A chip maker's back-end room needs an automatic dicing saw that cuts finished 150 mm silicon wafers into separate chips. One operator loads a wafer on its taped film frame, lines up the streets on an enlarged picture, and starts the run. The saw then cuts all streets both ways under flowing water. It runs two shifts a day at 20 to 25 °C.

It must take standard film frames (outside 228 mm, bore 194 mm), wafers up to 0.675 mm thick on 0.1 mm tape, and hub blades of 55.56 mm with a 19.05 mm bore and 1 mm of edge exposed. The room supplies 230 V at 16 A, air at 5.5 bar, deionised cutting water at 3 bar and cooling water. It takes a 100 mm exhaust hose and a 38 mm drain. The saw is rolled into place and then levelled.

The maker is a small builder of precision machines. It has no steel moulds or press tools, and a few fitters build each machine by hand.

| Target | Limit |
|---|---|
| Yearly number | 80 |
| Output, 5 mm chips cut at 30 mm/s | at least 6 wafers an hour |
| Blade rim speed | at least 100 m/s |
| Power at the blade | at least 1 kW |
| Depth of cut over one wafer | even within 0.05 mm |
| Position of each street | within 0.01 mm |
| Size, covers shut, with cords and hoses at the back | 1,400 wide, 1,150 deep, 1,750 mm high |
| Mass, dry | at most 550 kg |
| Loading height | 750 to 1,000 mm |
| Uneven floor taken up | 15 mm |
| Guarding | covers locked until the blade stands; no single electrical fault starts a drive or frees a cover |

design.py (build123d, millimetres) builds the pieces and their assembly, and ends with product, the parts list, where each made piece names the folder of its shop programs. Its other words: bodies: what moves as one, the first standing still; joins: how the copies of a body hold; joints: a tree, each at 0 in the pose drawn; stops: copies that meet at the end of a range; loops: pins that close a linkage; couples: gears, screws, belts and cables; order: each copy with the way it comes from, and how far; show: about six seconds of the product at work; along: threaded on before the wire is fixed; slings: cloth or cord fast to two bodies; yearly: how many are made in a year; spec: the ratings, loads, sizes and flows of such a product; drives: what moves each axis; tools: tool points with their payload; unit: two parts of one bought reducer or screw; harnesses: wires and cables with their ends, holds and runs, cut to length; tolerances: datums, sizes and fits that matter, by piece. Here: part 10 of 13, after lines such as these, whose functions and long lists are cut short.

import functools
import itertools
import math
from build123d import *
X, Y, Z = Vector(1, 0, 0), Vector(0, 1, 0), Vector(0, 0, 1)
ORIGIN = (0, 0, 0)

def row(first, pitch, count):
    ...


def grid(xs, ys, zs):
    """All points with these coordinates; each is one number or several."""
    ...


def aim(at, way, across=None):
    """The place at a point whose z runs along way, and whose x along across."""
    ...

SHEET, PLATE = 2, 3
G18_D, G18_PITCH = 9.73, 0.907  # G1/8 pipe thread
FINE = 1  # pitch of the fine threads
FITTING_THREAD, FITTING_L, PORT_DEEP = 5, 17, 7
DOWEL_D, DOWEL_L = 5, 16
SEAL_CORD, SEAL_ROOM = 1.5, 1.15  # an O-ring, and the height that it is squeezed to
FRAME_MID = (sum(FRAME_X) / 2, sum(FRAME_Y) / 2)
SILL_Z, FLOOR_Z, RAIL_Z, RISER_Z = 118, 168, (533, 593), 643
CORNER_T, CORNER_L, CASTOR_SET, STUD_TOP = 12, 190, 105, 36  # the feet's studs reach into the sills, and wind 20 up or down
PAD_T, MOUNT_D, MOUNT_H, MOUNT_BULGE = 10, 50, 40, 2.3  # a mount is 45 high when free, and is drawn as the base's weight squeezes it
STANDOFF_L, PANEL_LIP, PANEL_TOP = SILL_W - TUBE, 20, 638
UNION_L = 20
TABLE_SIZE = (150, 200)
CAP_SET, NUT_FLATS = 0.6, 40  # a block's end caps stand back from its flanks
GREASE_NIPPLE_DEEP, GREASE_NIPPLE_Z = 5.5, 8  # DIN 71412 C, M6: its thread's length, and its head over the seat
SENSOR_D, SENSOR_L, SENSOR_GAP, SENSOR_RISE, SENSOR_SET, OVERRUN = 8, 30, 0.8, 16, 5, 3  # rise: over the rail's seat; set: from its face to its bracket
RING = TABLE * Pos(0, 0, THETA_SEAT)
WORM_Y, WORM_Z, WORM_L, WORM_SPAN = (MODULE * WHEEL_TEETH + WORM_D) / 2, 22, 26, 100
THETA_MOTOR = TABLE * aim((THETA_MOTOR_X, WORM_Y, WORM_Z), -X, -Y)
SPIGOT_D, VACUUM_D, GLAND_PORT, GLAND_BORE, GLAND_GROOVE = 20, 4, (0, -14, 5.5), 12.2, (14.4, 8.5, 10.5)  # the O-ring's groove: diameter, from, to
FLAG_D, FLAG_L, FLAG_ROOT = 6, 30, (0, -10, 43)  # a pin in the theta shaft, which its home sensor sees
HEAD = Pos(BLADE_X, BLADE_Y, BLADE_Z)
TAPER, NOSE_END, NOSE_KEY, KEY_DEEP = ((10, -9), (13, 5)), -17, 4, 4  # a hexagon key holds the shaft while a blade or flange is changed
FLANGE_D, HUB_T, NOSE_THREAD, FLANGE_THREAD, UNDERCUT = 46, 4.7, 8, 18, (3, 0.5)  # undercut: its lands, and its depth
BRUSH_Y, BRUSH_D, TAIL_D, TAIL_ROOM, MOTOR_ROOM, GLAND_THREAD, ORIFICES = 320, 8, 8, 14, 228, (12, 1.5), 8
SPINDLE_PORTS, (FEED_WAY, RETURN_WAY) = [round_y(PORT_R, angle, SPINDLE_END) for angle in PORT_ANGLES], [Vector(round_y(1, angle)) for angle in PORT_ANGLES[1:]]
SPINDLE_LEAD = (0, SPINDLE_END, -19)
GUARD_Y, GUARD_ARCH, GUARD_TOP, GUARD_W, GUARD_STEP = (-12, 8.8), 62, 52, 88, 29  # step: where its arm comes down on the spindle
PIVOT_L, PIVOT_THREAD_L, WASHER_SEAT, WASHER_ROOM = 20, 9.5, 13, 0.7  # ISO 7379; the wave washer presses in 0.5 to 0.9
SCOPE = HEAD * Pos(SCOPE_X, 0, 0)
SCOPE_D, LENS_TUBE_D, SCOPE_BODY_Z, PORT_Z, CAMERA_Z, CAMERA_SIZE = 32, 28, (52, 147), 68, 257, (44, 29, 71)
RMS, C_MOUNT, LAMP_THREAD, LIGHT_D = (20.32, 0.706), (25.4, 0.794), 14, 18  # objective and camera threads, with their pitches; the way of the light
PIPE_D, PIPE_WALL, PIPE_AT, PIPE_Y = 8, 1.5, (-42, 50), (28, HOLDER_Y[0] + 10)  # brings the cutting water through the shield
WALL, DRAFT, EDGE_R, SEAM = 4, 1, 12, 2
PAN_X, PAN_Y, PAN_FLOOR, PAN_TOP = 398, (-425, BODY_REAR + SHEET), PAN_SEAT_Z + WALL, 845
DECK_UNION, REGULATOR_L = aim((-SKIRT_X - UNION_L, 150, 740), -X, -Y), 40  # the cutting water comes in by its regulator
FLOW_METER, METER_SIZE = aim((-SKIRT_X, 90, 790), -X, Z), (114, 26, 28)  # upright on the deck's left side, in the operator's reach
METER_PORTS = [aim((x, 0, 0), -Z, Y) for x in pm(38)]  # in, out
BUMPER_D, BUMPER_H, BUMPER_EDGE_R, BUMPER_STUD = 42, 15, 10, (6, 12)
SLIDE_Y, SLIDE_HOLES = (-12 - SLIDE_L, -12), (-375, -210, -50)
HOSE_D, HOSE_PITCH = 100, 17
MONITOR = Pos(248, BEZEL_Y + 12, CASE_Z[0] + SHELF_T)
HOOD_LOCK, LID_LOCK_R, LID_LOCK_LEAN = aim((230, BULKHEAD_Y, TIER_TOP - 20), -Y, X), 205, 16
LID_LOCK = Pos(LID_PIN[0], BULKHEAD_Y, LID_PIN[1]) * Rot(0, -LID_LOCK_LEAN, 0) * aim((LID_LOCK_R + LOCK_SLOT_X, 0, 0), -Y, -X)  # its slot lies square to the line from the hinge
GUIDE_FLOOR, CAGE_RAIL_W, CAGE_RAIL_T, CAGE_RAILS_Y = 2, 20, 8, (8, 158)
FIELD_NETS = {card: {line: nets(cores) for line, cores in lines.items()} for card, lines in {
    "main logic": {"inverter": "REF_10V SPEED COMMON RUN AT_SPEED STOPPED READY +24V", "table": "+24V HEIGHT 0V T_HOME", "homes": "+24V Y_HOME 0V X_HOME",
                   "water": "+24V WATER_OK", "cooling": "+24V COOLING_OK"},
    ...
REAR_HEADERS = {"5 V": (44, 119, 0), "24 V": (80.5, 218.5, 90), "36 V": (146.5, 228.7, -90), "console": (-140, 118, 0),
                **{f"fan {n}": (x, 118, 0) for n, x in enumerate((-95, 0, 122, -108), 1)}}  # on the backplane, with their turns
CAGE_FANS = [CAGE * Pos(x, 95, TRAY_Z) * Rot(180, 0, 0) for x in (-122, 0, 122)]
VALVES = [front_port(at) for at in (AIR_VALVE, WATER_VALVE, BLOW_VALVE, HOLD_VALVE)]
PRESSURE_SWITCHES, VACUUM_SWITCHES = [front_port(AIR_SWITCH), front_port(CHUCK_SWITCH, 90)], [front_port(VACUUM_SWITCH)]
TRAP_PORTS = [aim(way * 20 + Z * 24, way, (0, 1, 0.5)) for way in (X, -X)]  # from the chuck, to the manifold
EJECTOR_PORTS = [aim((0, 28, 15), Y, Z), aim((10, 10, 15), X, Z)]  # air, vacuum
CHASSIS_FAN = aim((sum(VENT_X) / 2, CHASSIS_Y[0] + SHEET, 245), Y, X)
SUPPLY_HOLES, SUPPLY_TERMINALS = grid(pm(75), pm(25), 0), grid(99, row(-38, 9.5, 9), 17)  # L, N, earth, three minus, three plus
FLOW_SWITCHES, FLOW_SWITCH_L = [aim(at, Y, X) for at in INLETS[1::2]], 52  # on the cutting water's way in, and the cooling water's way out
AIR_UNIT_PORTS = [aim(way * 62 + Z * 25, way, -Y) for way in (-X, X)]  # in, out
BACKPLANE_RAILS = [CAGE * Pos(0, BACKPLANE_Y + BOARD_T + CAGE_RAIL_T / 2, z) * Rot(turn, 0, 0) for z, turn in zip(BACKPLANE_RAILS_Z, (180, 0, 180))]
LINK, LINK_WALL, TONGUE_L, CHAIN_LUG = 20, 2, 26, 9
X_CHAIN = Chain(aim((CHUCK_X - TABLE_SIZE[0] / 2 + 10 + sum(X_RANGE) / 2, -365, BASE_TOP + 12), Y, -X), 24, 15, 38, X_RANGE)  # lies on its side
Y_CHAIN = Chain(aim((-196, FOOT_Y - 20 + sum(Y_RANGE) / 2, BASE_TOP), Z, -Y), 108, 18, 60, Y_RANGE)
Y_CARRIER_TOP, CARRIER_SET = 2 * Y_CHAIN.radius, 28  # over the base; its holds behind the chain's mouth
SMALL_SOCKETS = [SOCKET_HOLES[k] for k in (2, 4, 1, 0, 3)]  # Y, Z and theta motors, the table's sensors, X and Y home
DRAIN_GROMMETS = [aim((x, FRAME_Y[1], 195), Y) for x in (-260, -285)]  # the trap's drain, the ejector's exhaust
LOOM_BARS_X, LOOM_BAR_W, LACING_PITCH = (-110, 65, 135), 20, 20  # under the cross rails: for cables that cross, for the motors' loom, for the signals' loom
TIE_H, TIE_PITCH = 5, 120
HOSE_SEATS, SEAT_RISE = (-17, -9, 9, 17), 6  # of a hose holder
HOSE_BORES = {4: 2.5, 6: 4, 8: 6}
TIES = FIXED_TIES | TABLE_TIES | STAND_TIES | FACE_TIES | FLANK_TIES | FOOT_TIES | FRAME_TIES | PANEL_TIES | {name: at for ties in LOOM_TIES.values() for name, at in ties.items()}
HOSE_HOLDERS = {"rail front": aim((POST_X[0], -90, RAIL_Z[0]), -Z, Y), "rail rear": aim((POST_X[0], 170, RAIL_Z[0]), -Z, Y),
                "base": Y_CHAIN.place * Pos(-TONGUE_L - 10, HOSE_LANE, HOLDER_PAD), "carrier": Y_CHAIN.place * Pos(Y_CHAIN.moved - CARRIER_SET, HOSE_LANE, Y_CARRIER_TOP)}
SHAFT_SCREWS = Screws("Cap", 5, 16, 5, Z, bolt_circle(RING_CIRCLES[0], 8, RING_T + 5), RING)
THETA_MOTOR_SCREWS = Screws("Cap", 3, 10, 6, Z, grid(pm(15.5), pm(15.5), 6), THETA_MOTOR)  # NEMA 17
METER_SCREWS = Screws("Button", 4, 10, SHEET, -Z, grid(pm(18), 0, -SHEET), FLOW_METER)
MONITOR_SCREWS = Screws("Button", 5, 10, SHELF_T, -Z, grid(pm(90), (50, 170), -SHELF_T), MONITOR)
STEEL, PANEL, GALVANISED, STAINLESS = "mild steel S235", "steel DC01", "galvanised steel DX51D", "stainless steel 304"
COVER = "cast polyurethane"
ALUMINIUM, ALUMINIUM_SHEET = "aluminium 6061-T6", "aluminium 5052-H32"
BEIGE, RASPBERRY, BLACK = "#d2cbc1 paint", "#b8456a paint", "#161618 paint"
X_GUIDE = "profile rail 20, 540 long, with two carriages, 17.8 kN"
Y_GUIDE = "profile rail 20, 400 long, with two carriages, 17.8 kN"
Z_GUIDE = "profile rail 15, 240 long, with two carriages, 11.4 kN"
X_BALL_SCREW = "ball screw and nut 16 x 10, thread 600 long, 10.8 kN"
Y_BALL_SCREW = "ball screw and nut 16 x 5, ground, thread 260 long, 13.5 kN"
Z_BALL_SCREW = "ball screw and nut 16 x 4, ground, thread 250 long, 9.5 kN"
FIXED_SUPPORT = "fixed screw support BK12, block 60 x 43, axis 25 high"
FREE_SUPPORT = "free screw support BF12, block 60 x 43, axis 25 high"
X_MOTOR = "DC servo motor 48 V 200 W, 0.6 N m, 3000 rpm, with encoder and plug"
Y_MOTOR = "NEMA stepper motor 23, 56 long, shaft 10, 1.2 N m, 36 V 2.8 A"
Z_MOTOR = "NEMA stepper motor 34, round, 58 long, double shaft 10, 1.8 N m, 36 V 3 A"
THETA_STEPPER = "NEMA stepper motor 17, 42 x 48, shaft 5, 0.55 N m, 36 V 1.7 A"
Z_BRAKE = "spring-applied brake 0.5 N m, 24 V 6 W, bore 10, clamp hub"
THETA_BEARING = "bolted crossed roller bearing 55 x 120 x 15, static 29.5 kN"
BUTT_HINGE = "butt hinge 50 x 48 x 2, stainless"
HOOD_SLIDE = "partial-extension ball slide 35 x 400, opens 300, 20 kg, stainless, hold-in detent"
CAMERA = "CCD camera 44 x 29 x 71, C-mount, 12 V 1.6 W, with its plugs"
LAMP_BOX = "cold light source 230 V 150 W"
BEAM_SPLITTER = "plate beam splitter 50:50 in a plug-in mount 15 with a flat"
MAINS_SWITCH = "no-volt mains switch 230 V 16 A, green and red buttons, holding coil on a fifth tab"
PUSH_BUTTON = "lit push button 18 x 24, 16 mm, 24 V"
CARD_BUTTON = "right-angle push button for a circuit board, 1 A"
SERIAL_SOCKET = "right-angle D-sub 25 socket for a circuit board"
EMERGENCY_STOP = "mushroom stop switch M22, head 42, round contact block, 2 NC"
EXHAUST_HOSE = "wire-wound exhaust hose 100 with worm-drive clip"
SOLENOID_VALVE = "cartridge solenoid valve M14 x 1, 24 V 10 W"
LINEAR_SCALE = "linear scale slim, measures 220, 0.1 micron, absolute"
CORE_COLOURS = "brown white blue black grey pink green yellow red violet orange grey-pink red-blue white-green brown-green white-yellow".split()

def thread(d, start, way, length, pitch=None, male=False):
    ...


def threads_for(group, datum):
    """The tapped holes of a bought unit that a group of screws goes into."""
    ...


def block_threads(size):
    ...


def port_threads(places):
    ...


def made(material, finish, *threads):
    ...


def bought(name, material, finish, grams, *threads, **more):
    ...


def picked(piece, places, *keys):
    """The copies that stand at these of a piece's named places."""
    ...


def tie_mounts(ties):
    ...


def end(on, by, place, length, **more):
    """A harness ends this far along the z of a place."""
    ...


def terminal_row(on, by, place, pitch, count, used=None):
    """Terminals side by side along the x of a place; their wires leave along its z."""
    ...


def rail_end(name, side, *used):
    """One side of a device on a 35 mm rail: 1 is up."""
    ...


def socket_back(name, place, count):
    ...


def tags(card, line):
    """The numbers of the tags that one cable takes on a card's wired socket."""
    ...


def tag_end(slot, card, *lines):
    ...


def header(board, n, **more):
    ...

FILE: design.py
def rear_header(name, **more):
    return header("Backplane", list(REAR_HEADERS).index(name) + 1, **more)


def coil_end(n, x, y):
    """The leads leave a valve's coil at this point of its side."""
    return end(f"Valve coil-{n}", "lead", VALVES[n - 1] * aim((x, y, 28), (x, 0, 0) if abs(x) > abs(y) else (0, y, 0)), 0)


def switch_end(n):
    return terminal_row(f"Pressure switch-{n}", "spade 6.3", PRESSURE_SWITCHES[n - 1] * Pos(-4, -3, 39), 10, 2)


def tie(name, d=7):
    return {"tie": tie_mounts([name])[0], "at": (TIES[name] * Pos(0, 0, TIE_H + d / 2)).position, "along": Plane(TIES[name]).x_dir}


def ties(*names):
    return {name: tie(name) for name in names}


def bar_tie(n, y, d, along=Y):
    """A loom hangs under its bar; cables that cross a bar lie on it."""
    return {"tie": f"Loom bar-{n}", "at": (LOOM_BARS_X[n - 1], y, RAIL_Z[0] + (-PLATE - d / 2 if along == Y else d / 2)), "along": along}


def loom_ties(n, first, *sizes):
    return {f"bar {k}": bar_tie(n, y, d) for k, (y, d) in enumerate(zip(row(first, TIE_PITCH, len(sizes)), sizes), 1)}


def along_bar(count):
    return [step for k in range(1, count + 1) for step in (TIE_PITCH + 1, f"bar {k}")][1:]


def cage_tie(y, d, side=Z):
    """On top of the cage's uppermost rear rail, or behind it."""
    x, _, z = BACKPLANE_RAILS[-1].position
    return {"tie": "Backplane rail-3", "at": Vector(x, y, z) + side * ((CAGE_RAIL_W if side == Z else CAGE_RAIL_T) + d) / 2, "along": Y}


def breakout(at, along, **more):
    return {"at": at, "along": along, **more}


def taped(on, at, along, **more):
    return breakout(at, along, by="tape", on=on, **more)


def seats(k, *holders):
    """A hose lies in the same seat of each of these holders."""
    return {name: {"by": picked("Hose holder", HOSE_HOLDERS, name)[0], "at": (HOSE_HOLDERS[name] * Pos(0, HOSE_SEATS[k], SEAT_RISE)).position, "along": Y} for name in holders}


def pipe_tie(y):
    return {"tie": "Water pipe-1", "at": HEAD.position + (PIPE_AT[0], y, PIPE_AT[1] + PIPE_D / 2 + 1.7), "along": Y}


def scope_tie(piece, y, z, along):
    return {"tie": f"{piece}-1", "at": SCOPE.position + (0, y, z), "along": along}


def x_carrier_tie(d):
    at = (X_CHAIN.moved - TABLE_SIZE[0], X_CHAIN.wide / 2 - LINK_WALL - d / 2, 2 * X_CHAIN.radius + X_CHAIN.high / 2)
    return {"tie": "X carrier-1", "at": (X_CHAIN.place * Pos(at)).position, "along": -X}


def y_carrier_tie(d, lane):
    at = (Y_CHAIN.moved - CARRIER_SET, lane, 2 * Y_CHAIN.radius + LINK_WALL + d / 2)
    return {"tie": "Y carrier-1", "at": (Y_CHAIN.place * Pos(at)).position, "along": -Y}


def cable(kind, d, first, last, nets, amps, pins=None, colours=CORE_COLOURS, start=1):
    """A cable whose cores, in turn, carry these nets to these pins of its last end; amps holds for all of them, or lists each."""
    loads = amps if isinstance(amps, tuple) else itertools.repeat(amps)
    cores = [[net, str(n), str(pin), colour, load] for n, (net, pin, colour, load) in enumerate(zip(nets, pins or itertools.count(1), colours, loads), start)]
    return {"kind": kind, "d": d, "from": first, "to": last, "cores": cores}


def field_cable(kind, d, card, line, amps):
    """From the end that is named for the line to the end that is named for the card."""
    return cable(kind, d, line, card, FIELD_NETS[card][line], amps, tags(card, line))


def wires(size, amps, *lines):
    """Single wires of one size; each line names net, first pin, last pin and colour."""
    return [[net, first, last, f"{size} {colour}", *[amps] * (net != "PE")] for net, first, last, colour in map(str.split, lines)]


def sensor_cable(first, last, signal, pin):
    return cable("3x0.14 chain cable", 3, first, last, ("+24V", "0V", signal), 0.05, (1, 3, pin), ("brown", "blue", "black"))


def phases(axis):
    return [f"{axis}_{phase}" for phase in ("A+", "A-", "B+", "B-")]


def stepper_cable(axis):
    return cable("4x0.5 screened cable", 6.2, axis, f"{axis} card", phases(axis), PHASE_AMPS[axis], tags("stepper", "motor"))


def stepper_ends(axis):
    n = list(PHASE_AMPS).index(axis)
    return {axis: socket_back(f"Small socket-{n + 1}", SMALL_SOCKETS[n], 4), f"{axis} card": tag_end(axis, "stepper", "motor")}


def lead(name, line, first, last, *runs, **more):
    """One cable or hose, from end a to end b."""
    return {"name": name, "ends": {"a": first, "b": last}, "runs": runs, "cables": [line], **more}


def relay_end(line):
    return rail_end("Safety relay-1", 1, *RELAY_PINS[line])


def guard_lead(line, run, **holds):
    """A lock's two contacts and its coil: down the back of bulkhead and pan, through the base, and across the loom bars to the safety relay."""
    n, place = {"lid": (1, LID_LOCK), "hood": (2, HOOD_LOCK)}[line]
    y, cores = FRAME_MID[1] - LACING_PITCH * (10 - n), [f"{line.upper()}_{core}" for core in ("TEST_A", "A", "TEST_B", "B", "COIL+", "COIL-")]
    return {"name": f"{line.title()} switch lead", "after": "@right deck", "runs": [run], "cables": [cable("6x0.14 cable", 4, line, "relay", cores, 0.2, RELAY_PINS[line])],
            "ends": {line: end(f"Guard lock-{n}", "lead", place * aim(ORIGIN, -Z), 0), "relay": relay_end(line)},
            "holds": {"left": bar_tie(1, y, 4, X), "right": bar_tie(3, y, 4, X), **{hold: taped("Pan-1", (x, PAN_Y[1] + 2, z), along) for hold, (x, z, along) in holds.items()}}}


def fan_lead(n, outlet, run, **more):
    return {"name": f"Fan lead {n}", "after": "@cage", "runs": [run], "wires": wires("AWG24", 0.2, "FAN_24V a.1 b.1 red", "0V a.2 b.2 black"), **more,
            "ends": {"a": end(f"Fan-{n}", "lead", [*CAGE_FANS, CHASSIS_FAN][n - 1] * outlet, 0), "b": rear_header(f"fan {n}")}}


def hose(name, colour, d, first, last, *runs, **more):
    return lead(name, {"kind": f"{colour} PU hose {d}x{HOSE_BORES[d]}", "d": d, "from": "a", "to": "b"}, first, last, *runs, **more)


def drain_hose(name, colour, d, first, n, *run):
    """Along the floor, beside the other one, and out through the rear panel to the room's drain."""
    holds = {hold: tie(hold, d) | {"at": tie(hold, d)["at"] + X * (0.5 - n) * d} for hold in ("floor 5", "floor 6", "floor 7")}
    out = DRAIN_GROMMETS[n].position
    return hose(name, colour, d, first, {"by": "open", "at": (out.X, 550, 30), "out": Z},
                ["a", *run, "floor 5", 191, "floor 6", 191, "floor 7", 400, out - Y * 20, out + Y * 20, (out.X, 545, 140), "b"], holds=holds, after="@rear panel")


def dressed(*via, **more):
    return {"via": via, "dressed": True, **more}


def covered(cover, *via):
    return {"via": via, "cover": cover}


def chained(first, length, last):
    return {"via": [first, length, last], "chain": True}


PORT_THREAD = thread(G18_D, ORIGIN, -Z, 6, G18_PITCH, male=True)
SOCKET_THREAD = thread(20, ORIGIN, -Z, 10, 1.5, male=True)
NUT_OIL_HOLE = thread(6, (0, NUT_FLATS / 2, -5), -Y, GREASE_NIPPLE_DEEP + 0.5)
SUPPLY_THREADS = [thread(4, at, Z, 4) for at in SUPPLY_HOLES]
PIECES = {
    # Cabinet
    "Cross sill": made(STEEL, RASPBERRY),
    "Side sill": made(STEEL, RASPBERRY),
    "Corner post": made(STEEL, RASPBERRY),
    "Front cage post": made(STEEL, RASPBERRY),
    "Rear cage post": made(STEEL, RASPBERRY),
    "Front rail": made(STEEL, RASPBERRY),
    "Rear rail": made(STEEL, RASPBERRY),
    "Left rail": made(STEEL, RASPBERRY),
    "Right rail": made(STEEL, RASPBERRY),
    "Riser": made(STEEL, RASPBERRY),
    "Floor": made(STEEL, RASPBERRY),
    "Bay wall": made(STEEL, RASPBERRY),
    "Corner plate": made(STEEL, RASPBERRY, thread(16, ORIGIN, Z, CORNER_T)),
    "Mount pad": made(STEEL, "black paint"),
    "Rubber mount": bought("rubber buffer mount 50 M10, 45 high when free, 55 Shore A, 180 N/mm, stud and nut", "steel and rubber NR", "black rubber", 190, thread(10, ORIGIN, -Z, 18, male=True), thread(10, (0, 0, MOUNT_H), -Z, 13)),
    "Levelling foot": bought("steel machine foot M16, rigid plate 80, 1000 kg", "steel", "zinc steel", 310, thread(16, Z * STUD_TOP, -Z, 103, male=True)),
    "Foot nut": {"bought": "ISO4032 M16"},
    "Castor": bought("swivel castor, top plate 77 x 67, 75 x 25 nylon, 150 kg", "steel", "dark grey paint", 480),
    "Front cover": made(COVER, BEIGE),
    "Cover lug": made(STEEL, "zinc steel"),
    "Standoff": bought("hexagon standoff M5 x 30, male and female", "steel", "zinc steel", 19, thread(5, ORIGIN, -Z, 8, male=True), thread(5, (0, 0, STANDOFF_L), -Z, 12)),
    "Left panel": made(PANEL, BEIGE),
    "Rear panel": made(PANEL, BEIGE),
    "Side door": made(PANEL, BEIGE),
    "Door stile": made(PANEL, BEIGE),
    "Hinge block": made(ALUMINIUM, "aluminium"),
    "Door bumper": bought("screw-on rubber bumper 19 x 9, with a steel washer moulded in", "rubber NBR", "black rubber", 3),
    "Door hinge leaf": bought(BUTT_HINGE, "stainless steel", "stainless steel", 28),
    "Door hinge flap": bought(BUTT_HINGE, "stainless steel", "stainless steel", 23),
    "Door catch": bought("magnetic catch 40 N, on a plate 96 x 20", "steel", "zinc steel", 60),
    "Access plate": made(PANEL, RASPBERRY),
    "Handle": bought("bow handle 64, front fixing", "steel", "chrome", 30),
    "Ledge": made(PANEL, BEIGE),
    "Gap strip": made(PANEL, "#77716d paint"),
    "Gauge plate": made(PANEL, "#8f8a85 paint"),
    "Vacuum gauge": bought("vacuum gauge 42 with chrome rim, G1/8 at the back", "steel", "chrome", 72, thread(G18_D, ORIGIN, -Z, 14, G18_PITCH, male=True), inside="white paint"),
    "Gauge fitting": bought("push-in elbow with female thread G1/8, 4 mm", "brass", "nickel", 18, thread(G18_D, ORIGIN, -Z, 13, G18_PITCH)),
    "Mains switch": bought(MAINS_SWITCH, "PC", "#b5a880 plastic", 80),
    "On button": bought(MAINS_SWITCH, "PC", "#4f8a4c plastic", 3),
    "Off button": bought(MAINS_SWITCH, "PC", "#c0402c plastic", 3),
    "Bulkhead union": bought("bulkhead union G1/8 to 6 mm tube, M14 x 1", "acetal", "black plastic", 12, thread(14, (0, 0, -UNION_L), -Z, 12, 1, male=True), thread(G18_D, ORIGIN, -Z, 8, G18_PITCH)),
    "Union nut": bought("union lock nut M14 x 1", "brass", "nickel", 3, thread(14, ORIGIN, Z, 4, 1)),
    "Blanking plug": bought("rubber blanking plug for a hole of 14", "rubber EPDM", "black rubber", 5),
    "Air gun": bought("air blow gun with thumb valve, 6 mm hose", "aluminium", "bright steel", 110),
    # Base and axes
    "Base": made("cast iron GJL-300", "#77716d paint"),
    "X rail": bought(X_GUIDE, "bearing steel", "ground steel", 1190),
    "X block": bought(X_GUIDE, "bearing steel", "ground steel", 300, *block_threads(20)),
    "Y rail": bought(Y_GUIDE, "bearing steel", "ground steel", 885),
    "Y block": bought(Y_GUIDE, "bearing steel", "ground steel", 300, *block_threads(20)),
    "Z rail": bought(Z_GUIDE, "bearing steel", "ground steel", 350),
    "Z block": bought(Z_GUIDE, "bearing steel", "ground steel", 180, *block_threads(15)),
    "End stop": made("steel C45", "blackened steel"),
    "Stop buffer": bought("buffer ring 18 x 28 x 8, 90 Shore A", "rubber NBR", "black rubber", 3.5),
    "X screw": bought(X_BALL_SCREW, "bearing steel", "bright steel", 920),
    "X nut": bought(X_BALL_SCREW, "bearing steel", "grey steel", 220, NUT_OIL_HOLE),
    "Y screw": bought(Y_BALL_SCREW, "bearing steel", "bright steel", 430),
    "Y nut": bought(Y_BALL_SCREW, "bearing steel", "grey steel", 220, NUT_OIL_HOLE),
    "Z screw": bought(Z_BALL_SCREW, "bearing steel", "bright steel", 440),
    "Z nut": bought(Z_BALL_SCREW, "bearing steel", "grey steel", 220, NUT_OIL_HOLE),
    "Fixed support": bought(FIXED_SUPPORT, "steel C45", "blackened steel", 361),
    "Fixed bearing": bought(FIXED_SUPPORT, "bearing steel", "ground steel", 39),
    "Free support": bought(FREE_SUPPORT, "steel C45", "blackened steel", 258),
    "Free bearing": bought(FREE_SUPPORT, "bearing steel", "ground steel", 20),
    "Coupling": bought("bellows coupling 4.5 N m, 32 x 40, bore 10, clamp hubs", "aluminium", "aluminium", 58),
    "Nut bracket": made("steel C45", "blackened steel"),
    "X motor": bought(X_MOTOR, "steel", "#6f6a6a paint", 2650),
    "X motor shaft": bought(X_MOTOR, "steel", "bright steel", 150),
    "X encoder": bought(X_MOTOR, "aluminium", "#2c2c30 paint", 250),
    "X motor plug": bought(X_MOTOR, "PA6", "black plastic", 70),
    "Y motor": bought(Y_MOTOR, "steel", "black paint", 560),
    "Y motor shaft": bought(Y_MOTOR, "steel", "bright steel", 140),
    "Y motor bracket": made(ALUMINIUM, "aluminium"),
    "Z motor": bought(Z_MOTOR, "steel", "black paint", 1370),
    "Z motor shaft": bought(Z_MOTOR, "steel", "bright steel", 130),
    "Z knob": bought("knob 23 x 27 with collet clamp, bore 10", "aluminium", "black plastic", 25),
    "Z motor stand": made(ALUMINIUM, BEIGE),
    "Brake plate": made(ALUMINIUM, "aluminium"),
    "Brake": bought(Z_BRAKE, "steel", "blackened steel", 170),
    "Brake hub": bought(Z_BRAKE, "steel", "bright steel", 25),
    "X table": made("steel C45", "nickel"),
    "Column": made("cast iron GJL-300", "#77716d paint"),
    "Z slide": made("steel C45", "nickel"),
    "Grease nipple": bought("grease nipple M6, DIN 71412 C, 90 degrees", "steel", "zinc steel", 8, thread(6, ORIGIN, -Z, GREASE_NIPPLE_DEEP, male=True)),
    "Home sensor": bought("inductive sensor M8 x 30, flush, 1.5 mm, PNP 24 V, with lead", "brass", "nickel", 9, thread(SENSOR_D, ORIGIN, -Z, SENSOR_L, FINE, male=True)),
    "Sensor nut": {"bought": "ISO4035 M8x1"},
    "Sensor bracket": made(STEEL, "zinc steel"),
    "Sensor plate": made(STEEL, "zinc steel"),
    "Scale housing": bought(LINEAR_SCALE, "aluminium", "aluminium", 143),
    "Scale reader": bought(LINEAR_SCALE, "zinc", "dark grey paint", 81),
    "Reader bracket": made(STEEL, "zinc steel"),
    "Dowel": {"bought": f"ISO2338 {DOWEL_D}x{DOWEL_L}"},
    "Left bellows": bought("bellows way cover 260 x 52, 14 folds with PVC guide frames, 62 to 470 long", "rubber coated fabric", "black rubber", 520, flexible=True),
    "Right bellows": bought("bellows way cover 260 x 52, 18 folds with PVC guide frames, 78 to 600 long", "rubber coated fabric", "black rubber", 620, flexible=True),
    # Rotary table and chuck
    "Theta housing": made("steel C45", "nickel"),
    "Theta outer ring": bought(THETA_BEARING, "bearing steel", "ground steel", 631),
    "Theta inner ring": bought(THETA_BEARING, "bearing steel", "ground steel", 369, *threads_for(SHAFT_SCREWS, RING)),
    "Theta shaft": made("stainless steel 303", "stainless steel"),
    "Worm wheel": made("bronze CuSn12", "bronze"),
    "Sprung wheel": made("bronze CuSn12", "bronze"),
    "Wheel spring": made("spring steel", "bright steel"),
    "Worm": made("alloy steel 42CrMo4", "bright steel"),
    "Worm bracket": made(ALUMINIUM, "aluminium", *[thread(20, Vector(0, WORM_Y, WORM_Z) + way * (WORM_SPAN / 2 + 11), -way, 6, 1) for way in (-X, X)]),
    "Worm cover": made(ALUMINIUM_SHEET, "aluminium"),
    "Bearing ring": made("stainless steel 303", "stainless steel", thread(20, ORIGIN, Z, 5, 1, male=True)),
    "Worm bearing outer": {"bought": "BEARING 698 2RS", **made("bearing steel", "bright steel")},
    "Worm bearing inner": {"bought": "BEARING 698 2RS", **made("bearing steel", "bright steel")},
    "Theta coupling": bought("bellows coupling 1 N m, 19 x 22, bores 8 and 5, clamp hubs", "aluminium", "aluminium", 14),
    "Theta motor": bought(THETA_STEPPER, "steel", "black paint", 344, *threads_for(THETA_MOTOR_SCREWS, THETA_MOTOR)),
    "Theta motor shaft": bought(THETA_STEPPER, "steel", "bright steel", 26),
    "Vacuum gland": made("brass C360", "brass"),
    "Gland seal": {"bought": "ORING 11.7x1.5"},
    "Water cover": made(STAINLESS, "stainless steel"),
    "Cover flange": made(STAINLESS, "stainless steel"),
    "Labyrinth ring": made(STAINLESS, "stainless steel"),
    "Sensor arm": made(STAINLESS, "stainless steel"),
    "Height sensor": bought("contact height sensor 14 mm, 24 V, IP67, M5 stud, sealed terminals", "stainless steel", "stainless steel", 30, thread(5, ORIGIN, -Z, PLATE, male=True)),
    "Chuck support": made(STAINLESS, "stainless steel"),
    "Chuck body": made(STAINLESS, "stainless steel"),
    "Porous plate": made("ceramic Al2O3", "#6a625a ceramic"),
    "Frame carrier": made(ALUMINIUM, "aluminium"),
    "Frame magnet": {"bought": "MAGNET 10x3"},
    "Locating pin": {"bought": "ISO2338 3x8", "finish": "stainless steel"},
    "Theta flag": {"bought": f"ISO2338 {FLAG_D}x{FLAG_L}"},
    "Spigot seal": {"bought": f"ORING {SPIGOT_D}x{SEAL_CORD}"},
    "Cover grommet": bought("rubber grommet 3 for a hole of 6", "rubber EPDM", "black rubber", 0.4),
    "Tape": bought("dicing tape 206 x 0.1", "PVC", "#6f9fd8 plastic", 4, prop=True),
    "Film frame": bought("film frame 150", "stainless steel 420", "stainless steel", 85, prop=True),
    "Wafer": bought("wafer 150", "silicon", "#4a4f5c paint", 28, prop=True),
    # Spindle, guard and microscope
    "Spindle housing": made("stainless steel 303", "stainless steel"),
    "Thrust bush": made("bronze CuSn12", "bronze"),
    "Air bush": made("bronze CuSn12", "bronze"),
    "Spindle shaft": made("stainless steel 440C", "ground steel", thread(NOSE_THREAD, Y * NOSE_END, Y, 6, FINE, male=True)),
    "Thrust plate": made("bronze CuSn12", "bronze"),
    "Gallery ring": made("brass C360", "brass"),
    "Plate seal": {"bought": "ORING 3x1"},
    "Spindle rotor": bought("sleeved two-pole ring magnet 24.5 x 16 x 50", "samarium cobalt", "dark grey paint", 120),
    "Stator core": made("electrical steel M270-35A", "grey steel"),
    "End insulator": made("phenolic laminate", "#5a3a24 plastic"),
    "Slot liner": made("insulation winding", "#eadfc8 plastic"),
    "Stator winding": made("copper winding", "copper"),  # three phases of enamelled wire in star; the earth wire of its lead ends on the stator core
    "Water jacket": made("stainless steel 303", "stainless steel", *[thread(G18_D, at, -Y, 7, G18_PITCH) for at in SPINDLE_PORTS], *[thread(8, way * 39 + Y * BRUSH_Y, -way, 27, 1) for way in (X, -X)], thread(12, SPINDLE_LEAD, -Y, 9, 1.5)),
    "Spindle gland": bought("screened cable gland M12 x 1.5, for 7 mm", "brass", "nickel", 12, thread(12, ORIGIN, -Z, 6, 1.5, male=True)),
    "Jacket seal": {"bought": "ORING 61x1.5"},
    "Gallery seal": {"bought": "ORING 4x1"},
    "Gallery plug": made("brass C360", "brass"),
    "Brush": bought("carbon earthing brush in a sprung holder M8 x 1", "brass", "brass", 9, thread(8, (0, 0, 12), Z, 27, 1, male=True)),
    "Spindle fitting": bought("push-in fitting G1/8, 6 mm", "brass", "nickel", 10, thread(G18_D, ORIGIN, -Z, FITTING_THREAD, G18_PITCH, male=True)),
    "Blade flange": made("stainless steel 420", "ground steel", thread(18, (0, -11, 0), Y, 5, 1, male=True)),
    "Flange nut": {"bought": "ISO4035 M8x1"},
    "Blade": bought("hub blade 55.56 x 0.04 x 19.05, nickel-bond diamond", "aluminium", "aluminium", 11),
    "Blade nut": made("stainless steel 303", "stainless steel", thread(18, ORIGIN, Z, 6, 1)),
    "Spindle holder": made(ALUMINIUM, "aluminium"),
    "Fixed guard": made(ALUMINIUM, "#2f5fa8 paint", thread(5, (-GUARD_W / 2, 0, 10), X, 6)),
    "Guard flap": made(ALUMINIUM, "#2f5fa8 paint"),
    "Face plate": made(ALUMINIUM, "#161618 anodised"),
    "Guard pivot": bought("shoulder screw 6 x 20, M5, with a locking patch", "stainless steel", "stainless steel", 8, thread(5, ORIGIN, -Z, PIVOT_THREAD_L, male=True)),
    "Guard shim": bought("shim ring 6 x 12 x 0.2", "stainless steel", "stainless steel", 0.13),
    "Guard washer": {"bought": "DIN137 M6"},
    "Stop pin": {"bought": "ISO2338 4x20"},
    "Side nozzle": made(STAINLESS, "stainless steel"),
    "Rear nozzle": made(STAINLESS, "stainless steel"),
    "Nozzle plug": {"bought": "ISO2338 2x3", "finish": "stainless steel"},
    "Water pipe": made(STAINLESS, "stainless steel"),
    "Water splitter": made("stainless steel 303", "stainless steel"),
    "Front nozzle": made(STAINLESS, "stainless steel"),
    "Small fitting": bought("push-in fitting M5, 4 mm", "brass", "nickel", 4, thread(5, ORIGIN, -Z, FITTING_THREAD, male=True)),
    "Breakage detector": bought("fork light barrier M12 x 1 with a flat, 24 V, M5 socket", "stainless steel", "black plastic", 25, thread(12, (0, 0, 32), Z, 26, 1, male=True)),
    "Detector nut": {"bought": "ISO4035 M12x1", "finish": "stainless steel"},
    "Set screw": {"bought": "ISO4026 M4x6", "finish": "stainless steel"},
    "Scope arm": made(ALUMINIUM, BLACK),
    "Scope body": made(ALUMINIUM, "#2b2b2d paint"),
    "Lens tube": made(ALUMINIUM, BLACK, thread(C_MOUNT[0], (0, 0, CAMERA_Z), Z, 4, C_MOUNT[1], male=True)),
    "Objective": bought("microscope objective 3 x, long working distance, RMS thread", "brass", "#7d6f68 paint", 60, thread(RMS[0], (0, 0, SCOPE_BODY_Z[0]), Z, 4.5, RMS[1], male=True)),
    "Lens shroud": made(ALUMINIUM, "#161618 anodised"),
    "Beam splitter": bought(BEAM_SPLITTER, "aluminium", "#4a3d3f paint", 26),
    "Half mirror": bought(BEAM_SPLITTER, "glass", "clear", 0.3),
    "Lamp port": bought("light guide adapter with condenser, M14 x 1, SMA socket", "aluminium", BLACK, 6, thread(LAMP_THREAD, ORIGIN, -Z, 6, FINE, male=True)),
    "Camera": bought(CAMERA, "aluminium", BLACK, 140, thread(C_MOUNT[0], ORIGIN, Z, 6, C_MOUNT[1])),
    "Video plug": bought(CAMERA, "brass", "nickel", 12),
    "Camera plug": bought(CAMERA, "brass", "#3a3a3a plastic", 18),
    # Wet room and upper covers
    "Apron": made(COVER, BEIGE),
    "Lid": made(COVER, BEIGE),
    "Lid seal": bought("self-adhesive rubber strip 3 x 2, 700 long", "rubber EPDM", "black rubber", 5),
    "Drip strip": bought("self-adhesive rubber strip 3 x 6, 776 long", "rubber EPDM", "black rubber", 16),
    "Edge trim": bought("rubber edge trim 6 x 10 for a plate of 3, 145 long", "rubber EPDM", "black rubber", 7),
    "Hood": made(COVER, BEIGE),
    "Window": made("acrylic", "#26272a plastic"),
    "Side pane": made("PC", "#26272a plastic"),
    "Lid hinge leaf": bought(BUTT_HINGE, "stainless steel", "stainless steel", 28),
    "Lid hinge flap": bought(BUTT_HINGE, "stainless steel", "stainless steel", 23),
    "Nut plate": made(STAINLESS, "stainless steel"),
    "Hood arm": made(STAINLESS, "stainless steel"),
    "Slide rail": bought(HOOD_SLIDE, "stainless steel", "stainless steel", 170, *[thread(4, at, X, 3.4) for at in grid(0, SLIDE_HOLES, 0)]),
    "Slide runner": bought(HOOD_SLIDE, "stainless steel", "stainless steel", 120, *[thread(4, at, -X, 5) for at in grid(10, SLIDE_HOLES, 0)]),
    "Hood batten": made("ABS", "grey plastic"),
    "Skirt": made(PANEL, BEIGE),
    "Skirt foot": made(COVER, BEIGE),
    "Lid rest": made(ALUMINIUM, BEIGE),
    "Lid bumper": bought("round-edged rubber buffer 42 x 15, M6 stud", "rubber NR", "#2a2a2d rubber", 30, thread(BUMPER_STUD[0], ORIGIN, -Z, BUMPER_STUD[1], male=True)),
    "Pan": made(STAINLESS, "stainless steel"),
    "Pan end": made(STAINLESS, "stainless steel"),
    "Island rim": made(STAINLESS, "stainless steel"),
    "Glide strip": bought("clip-on wear strip 6 x 8 for a 2 mm edge, 736 long", "UHMW-PE", "white plastic", 24),
    "Island end": made(STAINLESS, "stainless steel"),
    "Drain spigot": made(STAINLESS, "stainless steel"),
    "Drain hose": bought("elbow hose 38 x 3 with clip", "rubber EPDM", "dark grey rubber", 260),
    "Bulkhead": made(STAINLESS, "stainless steel"),
    "Shield": made(STAINLESS, "stainless steel"),
    "Wiper plate": made("phenolic laminate", "#5a3a24 plastic"),
    "Wiper lip": made("rubber NBR", "black rubber"),
    "Shutter": made("acetal (POM)", "black plastic"),
    "Shutter strip": made(STAINLESS, "stainless steel"),
    "Drip tray": made(STAINLESS, "stainless steel"),
    "Wiper guide": made(STAINLESS, "stainless steel"),
    "Shield roof": made(STAINLESS, "stainless steel"),
    "Visor": made(STAINLESS, "stainless steel"),
    "Guard lock": bought("solenoid guard lock switch 90 x 30 x 30, locked by spring, two positive-break contacts, key release at the back, 24 V 4 W, holds 500 N, IP67", "PBT", "#c0281e plastic", 160),
    "Lid tongue": bought("angled actuator key for a guard lock", "stainless steel", "stainless steel", 11),
    "Lock tongue": bought("cranked actuator key for a guard lock", "stainless steel", "stainless steel", 16),
    "Left deck": made(PANEL, BEIGE),
    "Right deck": made(PANEL, BEIGE),
    "Rear skirt": made(PANEL, BEIGE),
    "Deck spout": made(STEEL, BEIGE),
    "Cowl left": made(PANEL, BEIGE),

    "Cowl right": made(PANEL, BEIGE),
    "Cowl front": made(PANEL, BEIGE),
    "Cowl back": made(PANEL, BEIGE),
    "Cowl roof": made(PANEL, BEIGE),
    "Slot blind": made(PANEL, BEIGE),
    "Slot bellows": bought("flat bellows way cover 109 x 12, 11 stiffened folds, 22 to 210 long", "rubber coated fabric", "#d2cbc1 rubber", 30, flexible=True),
    "Cheek": made(COVER, BEIGE),
    "Lamp box": bought(LAMP_BOX, "steel", "#dcdad6 paint", 3200),
    "Lamp front": bought(LAMP_BOX, "steel", BLACK, 200),
    "Lamp knob": bought(LAMP_BOX, "aluminium", "aluminium", 15),
    "Lamp handle": bought(LAMP_BOX, "PA6", "black plastic", 30),
    "Mist box": made("PA12", BEIGE),
    "Hose adapter": made("PA12", BEIGE),
    "Exhaust hose": bought(EXHAUST_HOSE, "soft PVC", "#3f4b57 plastic", 380, flexible=True),
    "Hose clip": bought(EXHAUST_HOSE, "stainless steel", "stainless steel", 35),
    "Hose collar": bought("pipe clamp 110, M6 boss", "steel", "zinc steel", 120, thread(6, (-HOSE_D / 2 - 21, 0, 0), X, 12)),
    "Hose stay": made(STEEL, "zinc steel"),
    # Console
    "Console post": made(STEEL, BEIGE),
    "Post foot": made(STEEL, BEIGE),
    "Hood bearer": made(STEEL, BEIGE),
    "Bearer grommet": bought("rubber grommet 10 for a hole of 14 in a plate of 5", "rubber EPDM", "black rubber", 1.2),
    "Console shelf": made(STEEL, BEIGE),
    "Monitor case": made(COVER, BEIGE),
    "Bezel": made(COVER, BEIGE),
    "Screen glass": made("acrylic", "#0b0d0c plastic"),
    "Monitor": bought("open-frame video monitor 10 inch, 24 V 30 W", "glass", "dark grey paint", 4200, *threads_for(MONITOR_SCREWS, MONITOR)),
    "Key desk": made(COVER, BEIGE),
    "Key plate": made("aluminium 5052-H32", "#4a4544 paint"),
    "Key board": made("FR4", "green"),
    "Key spacer": bought("nylon spacer 4 x 7 x 6", "PA6", "white plastic", 0.18),
    "White key": bought("key switch with cap 18 x 18, ivory", "ABS", "#eadfc8 plastic", 3),
    "Amber key": bought("key switch with cap 18 x 18, amber", "ABS", "#e29a2e plastic", 3),
    "Black key": bought("key switch with cap 18 x 18, black", "ABS", "black plastic", 3),
    "Button body": bought(PUSH_BUTTON, "PA6", "black plastic", 10, thread(16, ORIGIN, -Z, WALL + 3, 1, male=True)),
    "Button cap": bought(PUSH_BUTTON, "PC", "#2440a8 plastic", 1),
    "Button nut": bought("panel nut M16 x 1", "PA6", "black plastic", 1, thread(16, ORIGIN, Z, 3, 1)),
    "Stop body": bought(EMERGENCY_STOP, "PA6", "#c9a227 plastic", 42, thread(22, ORIGIN, -Z, 16, 1.5, male=True)),
    "Stop head": bought(EMERGENCY_STOP, "PA6", "#cf5548 plastic", 14),
    "Panel nut": bought("panel nut M22 x 1.5", "PA6", "black plastic", 4, thread(22, ORIGIN, Z, 6, 1.5)),
    "Console bracket": made(PANEL, BEIGE),
    "Bracket top": made(PANEL, BEIGE),
    "Bracket strip": made(PANEL, BEIGE),
    "Anchor pin": made("stainless steel 303", "stainless steel"),
    "Anchor disc": made(ALUMINIUM, "#dcdad6 paint"),
    # Card cage
    "Cage left side": made(ALUMINIUM_SHEET, "aluminium"),
    "Cage right side": made(ALUMINIUM_SHEET, "aluminium"),
    "Cage rail": made(ALUMINIUM, "aluminium"),
    "Backplane rail": made(ALUMINIUM, "aluminium"),
    "Cage divider": made(ALUMINIUM, "aluminium"),
    "Card guide": bought("card guide 160, with two pegs", "PA6", "#d9d6c8 plastic", 4),
    "Backplane": made("FR4", "green"),
    "Edge socket": bought("card edge socket, 86 ways", "PBT", "black plastic", 18),
    "Wired socket": bought("card edge socket, 24 ways at 3.96, 5 A, solder tags and ears", "PBT", "#4a2c20 plastic", 14),
    "Main logic card": made("FR4", "green"),
    "Video card": made("FR4", "green"),
    "Power logic card": made("FR4", "green"),
    "Processor card": made("FR4", "green"),
    "Memory card": made("FR4", "green"),
    "Servo card": made("FR4", "green"),
    "Stepper card": made("FR4", "green"),
    "Heat sink": made(ALUMINIUM, "#161618 anodised"),
    "Bridge chip": bought("H-bridge LMD18200T, 55 V 3 A", "epoxy", "black plastic", 6),
    "Red LED": bought("LED 5 mm, red", "epoxy", "#a81420 plastic", 0.3),
    "Green LED": bought("LED 5 mm, green", "epoxy", "#14803c plastic", 0.3),
    "Small LED": bought("LED 3 mm, red", "epoxy", "#a81420 plastic", 0.1),
    "Serial socket": bought(SERIAL_SOCKET, "PBT", "black plastic", 11),
    "Serial shell": bought(SERIAL_SOCKET, "steel", "nickel", 5),
    "Card button": bought(CARD_BUTTON, "PA6", "#b8454a plastic", 2),
    "Plunger": bought(CARD_BUTTON, "PA6", "white plastic", 0.1),
    "Plunger cap": bought("press-on cap for a plunger of 3", "PA6", "black plastic", 0.3),
    "Card ejector": bought("pivoting card ejector for a 1.6 board and a 2.4 pin", "PA6", "white plastic", 2),
    "Ejector pin": bought("spring pin 2.4 x 6", "spring steel", "blackened steel", 0.2),
    "Fan tray": made(GALVANISED, "zinc steel"),
    "Fan": bought("axial fan 120 x 120 x 25, 24 V 4 W", "PBT", "black plastic", 160),
    "Filter frame": made(ALUMINIUM_SHEET, "aluminium"),
    "Filter mesh": bought("washable aluminium mesh filter 360 x 60 x 8", "aluminium", "aluminium", 45),
    # Valve bay
    "Valve plate": made(ALUMINIUM, BLACK),
    "Air manifold": made(ALUMINIUM, "#d8341f paint"),
    "Water manifold": made(ALUMINIUM, "#1480b0 paint"),
    "Vacuum manifold": made(ALUMINIUM, BLACK),
    "Valve stem": bought(SOLENOID_VALVE, "stainless steel", "stainless steel", 45, thread(14, ORIGIN, -Z, 10, 1, male=True)),
    "Valve coil": bought(SOLENOID_VALVE, "copper", "black plastic", 110),
    "Needle valve": bought("needle valve G1/8, banjo, 4 mm tube", "brass", "nickel", 22, PORT_THREAD),
    "Pressure switch": bought("pressure switch G1/8, -1 to 8 bar, 24 V", "PBT", "#4c5058 plastic", 60, PORT_THREAD),
    "Vacuum switch": bought("electronic vacuum switch G1/8, 24 V", "ABS", "#a9bccb plastic", 70, PORT_THREAD),
    "Elbow": bought("push-in elbow G1/8, 6 mm", "PBT", "black plastic", 12, thread(G18_D, ORIGIN, -Z, FITTING_THREAD, G18_PITCH, male=True)),
    "Small elbow": bought("push-in elbow M5, 4 mm", "PBT", "black plastic", 4, thread(5, ORIGIN, -Z, FITTING_THREAD, male=True)),
    "Trap elbow": bought("push-in elbow G1/8, 4 mm", "PBT", "black plastic", 9, thread(G18_D, ORIGIN, -Z, FITTING_THREAD, G18_PITCH, male=True)),
    "Hose fitting": bought("push-in fitting G1/8, 6 mm, plastic body", "PBT", "black plastic", 7, thread(G18_D, ORIGIN, -Z, FITTING_THREAD, G18_PITCH, male=True)),
    "Manifold plug": {"bought": "ISO4026 M5x5", "finish": "stainless steel"},  # set in thread sealant
    "Hose tee": bought("push-in tee, 6 mm", "brass", "nickel", 24),
    "Hose union": bought("straight compression union, 6 mm", "acetal", "black plastic", 13),
    "Bay grommet": bought("rubber grommet 40 for a hole of 44", "rubber EPDM", "black rubber", 4),
    "Hose holder": bought("screw-on clip for four tubes of 6", "PA6", "black plastic", 4),
    "Water trap": bought("vacuum water separator G1/8 with bracket and non-return drain, 6 mm", "PC", "grey plastic", 160, *port_threads(TRAP_PORTS)),
    "Vacuum ejector": bought("vacuum ejector 1.0 mm with bracket and piped exhaust, 8 mm, -0.85 bar", "PBT", "black plastic", 60, *port_threads(EJECTOR_PORTS)),
    "Air unit": bought("filter-regulator, fine filter and charcoal filter G1/8, 500 L/min", "aluminium", "grey paint", 650, *port_threads(AIR_UNIT_PORTS)),
    "Flow switch": bought("in-line flow switch G1/8, adjustable from 0.5 to 3 L/min, 24 V, M8 socket", "stainless steel", "stainless steel", 110, PORT_THREAD, *port_threads([Pos(0, 0, FLOW_SWITCH_L)])),
    "Water regulator": bought("in-line water pressure regulator G1/8, 0.5 to 4 bar", "acetal", "black plastic", 60, PORT_THREAD, *port_threads([Pos(0, 0, REGULATOR_L)])),
    "Flow meter": bought("panel flow meter with needle valve, water 0.5 to 3 L/min, G1/8", "acrylic", "clear", 130, *port_threads(METER_PORTS), *threads_for(METER_SCREWS, FLOW_METER)),
    "Throttle": bought("push-in needle throttle elbow M5, 4 mm, with lock nut", "stainless steel", "stainless steel", 9, thread(5, ORIGIN, -Z, FITTING_THREAD, male=True)),
    # Power
    "Mini rail": bought("top-hat rail 15 x 5.5, 280 long", "steel", "zinc steel", 50),
    **{f"{colour} mini terminal": bought(f"miniature four-wire spring terminal 1.5 mm2, 18 A, for a 15 mm rail, {colour.lower()}", "PA6", f"{shade} plastic", 6)
       for colour, shade in (("Blue", "#4a8fd8"), ("Grey", "#b9b6ae"), ("Orange", "#e8821e"))},
    "End clamp": bought("end clamp with screw for a 15 mm rail", "PA6", "#b9b6ae plastic", 5),
    "DIN rail": bought("top-hat rail 35 x 7.5, 280 long", "steel", "zinc steel", 92),
    "Blue terminals": bought("six rail terminals 2.5 mm2, blue", "PA6", "#4a8fd8 plastic", 48),
    "Grey terminals": bought("six rail terminals 2.5 mm2, grey", "PA6", "#b9b6ae plastic", 48),
    "Earth terminals": bought("six rail earth terminals 2.5 mm2, green-yellow", "PA6", "#8fb83a plastic", 72),
    "Breaker": bought("circuit breaker 2-pole C16 400 V", "PA6", "light grey plastic", 135),
    "Control breaker": bought("circuit breaker 2-pole C6 400 V", "PA6", "light grey plastic", 135),
    "Wire duct": bought("slotted wiring duct 25 x 40, 300 long", "PVC", "grey plastic", 45),
    "Duct lid": bought("lid for wiring duct 25, 300 long", "PVC", "grey plastic", 15),
    "Panel stud": bought("weld-on earthing stud M5 with toothed washer and nut", "steel", "bright steel", 5),
    "Earth stud": bought("earthing stud M5 with toothed washer and nut", "brass", "brass", 6, thread(5, ORIGIN, -Z, 6, male=True)),
    "Contactor": bought("contactor 3-pole 25 A, coil 230 V", "PA6", "dark grey plastic", 254),
    "Power chassis": made(GALVANISED, "zinc steel"),
    "Inverter plate": made(GALVANISED, "zinc steel"),
    "Inverter": bought("spindle inverter 1.5 kW, 230 V with PFC, to 1000 Hz, two-channel safe torque off, 105 x 143 x 158", "aluminium", "dark grey paint", 1400),  # 1500 VA at full load; a plain rectifier would overload the transformer
    "Short DIN rail": bought("DIN rail 35 x 7.5, 160 long", "steel", "zinc steel", 55),
    "Safety relay": bought("modular safety relay for two guard locks and a standstill monitor, two channels each, force-guided contacts 230 V 16 A, PL d, 24 V 5 W", "PA6", "#e8c21a plastic", 620),
    "Standstill monitor": bought("sensorless safe standstill monitor, three phases to 690 V, two self-testing safe outputs, fused inputs, 24 V 2 W", "PA6", "#e8c21a plastic", 170),
    "Mains plate": made(GALVANISED, "zinc steel"),
    "Splash wall": made(GALVANISED, "zinc steel"),
    "Logic supply": bought("enclosed power supply 5 V 200 W, 40 A, 215 x 115 x 30", "aluminium", "aluminium", 660, *SUPPLY_THREADS),
    "Valve supply": bought("enclosed power supply 24 V 350 W, 14.6 A, 215 x 115 x 30", "aluminium", "aluminium", 760, *SUPPLY_THREADS),
    "Motor supply": bought("enclosed power supply 36 V 350 W, 9.7 A, 215 x 115 x 30", "aluminium", "aluminium", 760, *SUPPLY_THREADS),
    "Transformer": bought("isolating transformer 230 V 1600 VA", "steel", "dark grey paint", 17000),
    "Isolator": bought("mains isolator 2-pole 230 V 25 A, 22 mm", "PA6", "#c0281e plastic", 90, thread(22, ORIGIN, -Z, 12, 1.5, male=True)),
    "Mains gland": bought("cable gland M20 x 1.5", "PA6", "grey plastic", 12, thread(20, ORIGIN, -Z, 9, 1.5, male=True)),
    "Gland nut": bought("lock nut M20 x 1.5", "PA6", "grey plastic", 3, thread(20, ORIGIN, Z, 5, 1.5)),
    # Cable ways
    "X chain": bought("drag chain 10 x 19 inside, R 38, for a travel of 370", "PA6", "black plastic", 50),
    "Y chain": bought("drag chain 14 x 104 inside, R 60, for a travel of 170", "PA6", "black plastic", 190),
    "X carrier": made(ALUMINIUM_SHEET, "aluminium"),
    "Y carrier": made(ALUMINIUM_SHEET, "aluminium"),
    "Socket bracket": made(ALUMINIUM_SHEET, "aluminium"),
    "Small socket": bought("panel socket M12, 4 pins, thread M20 x 1.5", "brass", "nickel", 35, SOCKET_THREAD),
    "Large socket": bought("panel socket M23, thread M20 x 1.5", "brass", "nickel", 55, SOCKET_THREAD),
    "Signal socket": bought("panel socket M12, 8 pins, thread M20 x 1.5", "brass", "nickel", 35, SOCKET_THREAD),
    "Tie mount": bought("screw-on cable tie saddle 20 x 14", "PA6", "white plastic", 1.2),
    "Loom bar": made(GALVANISED, "zinc steel"),
    "Deck grommet": bought("rubber grommet 10 for a hole of 14", "rubber EPDM", "black rubber", 1),
    "Wall grommet": bought("rubber grommet 16 for a hole of 22", "rubber EPDM", "black rubber", 1.5),
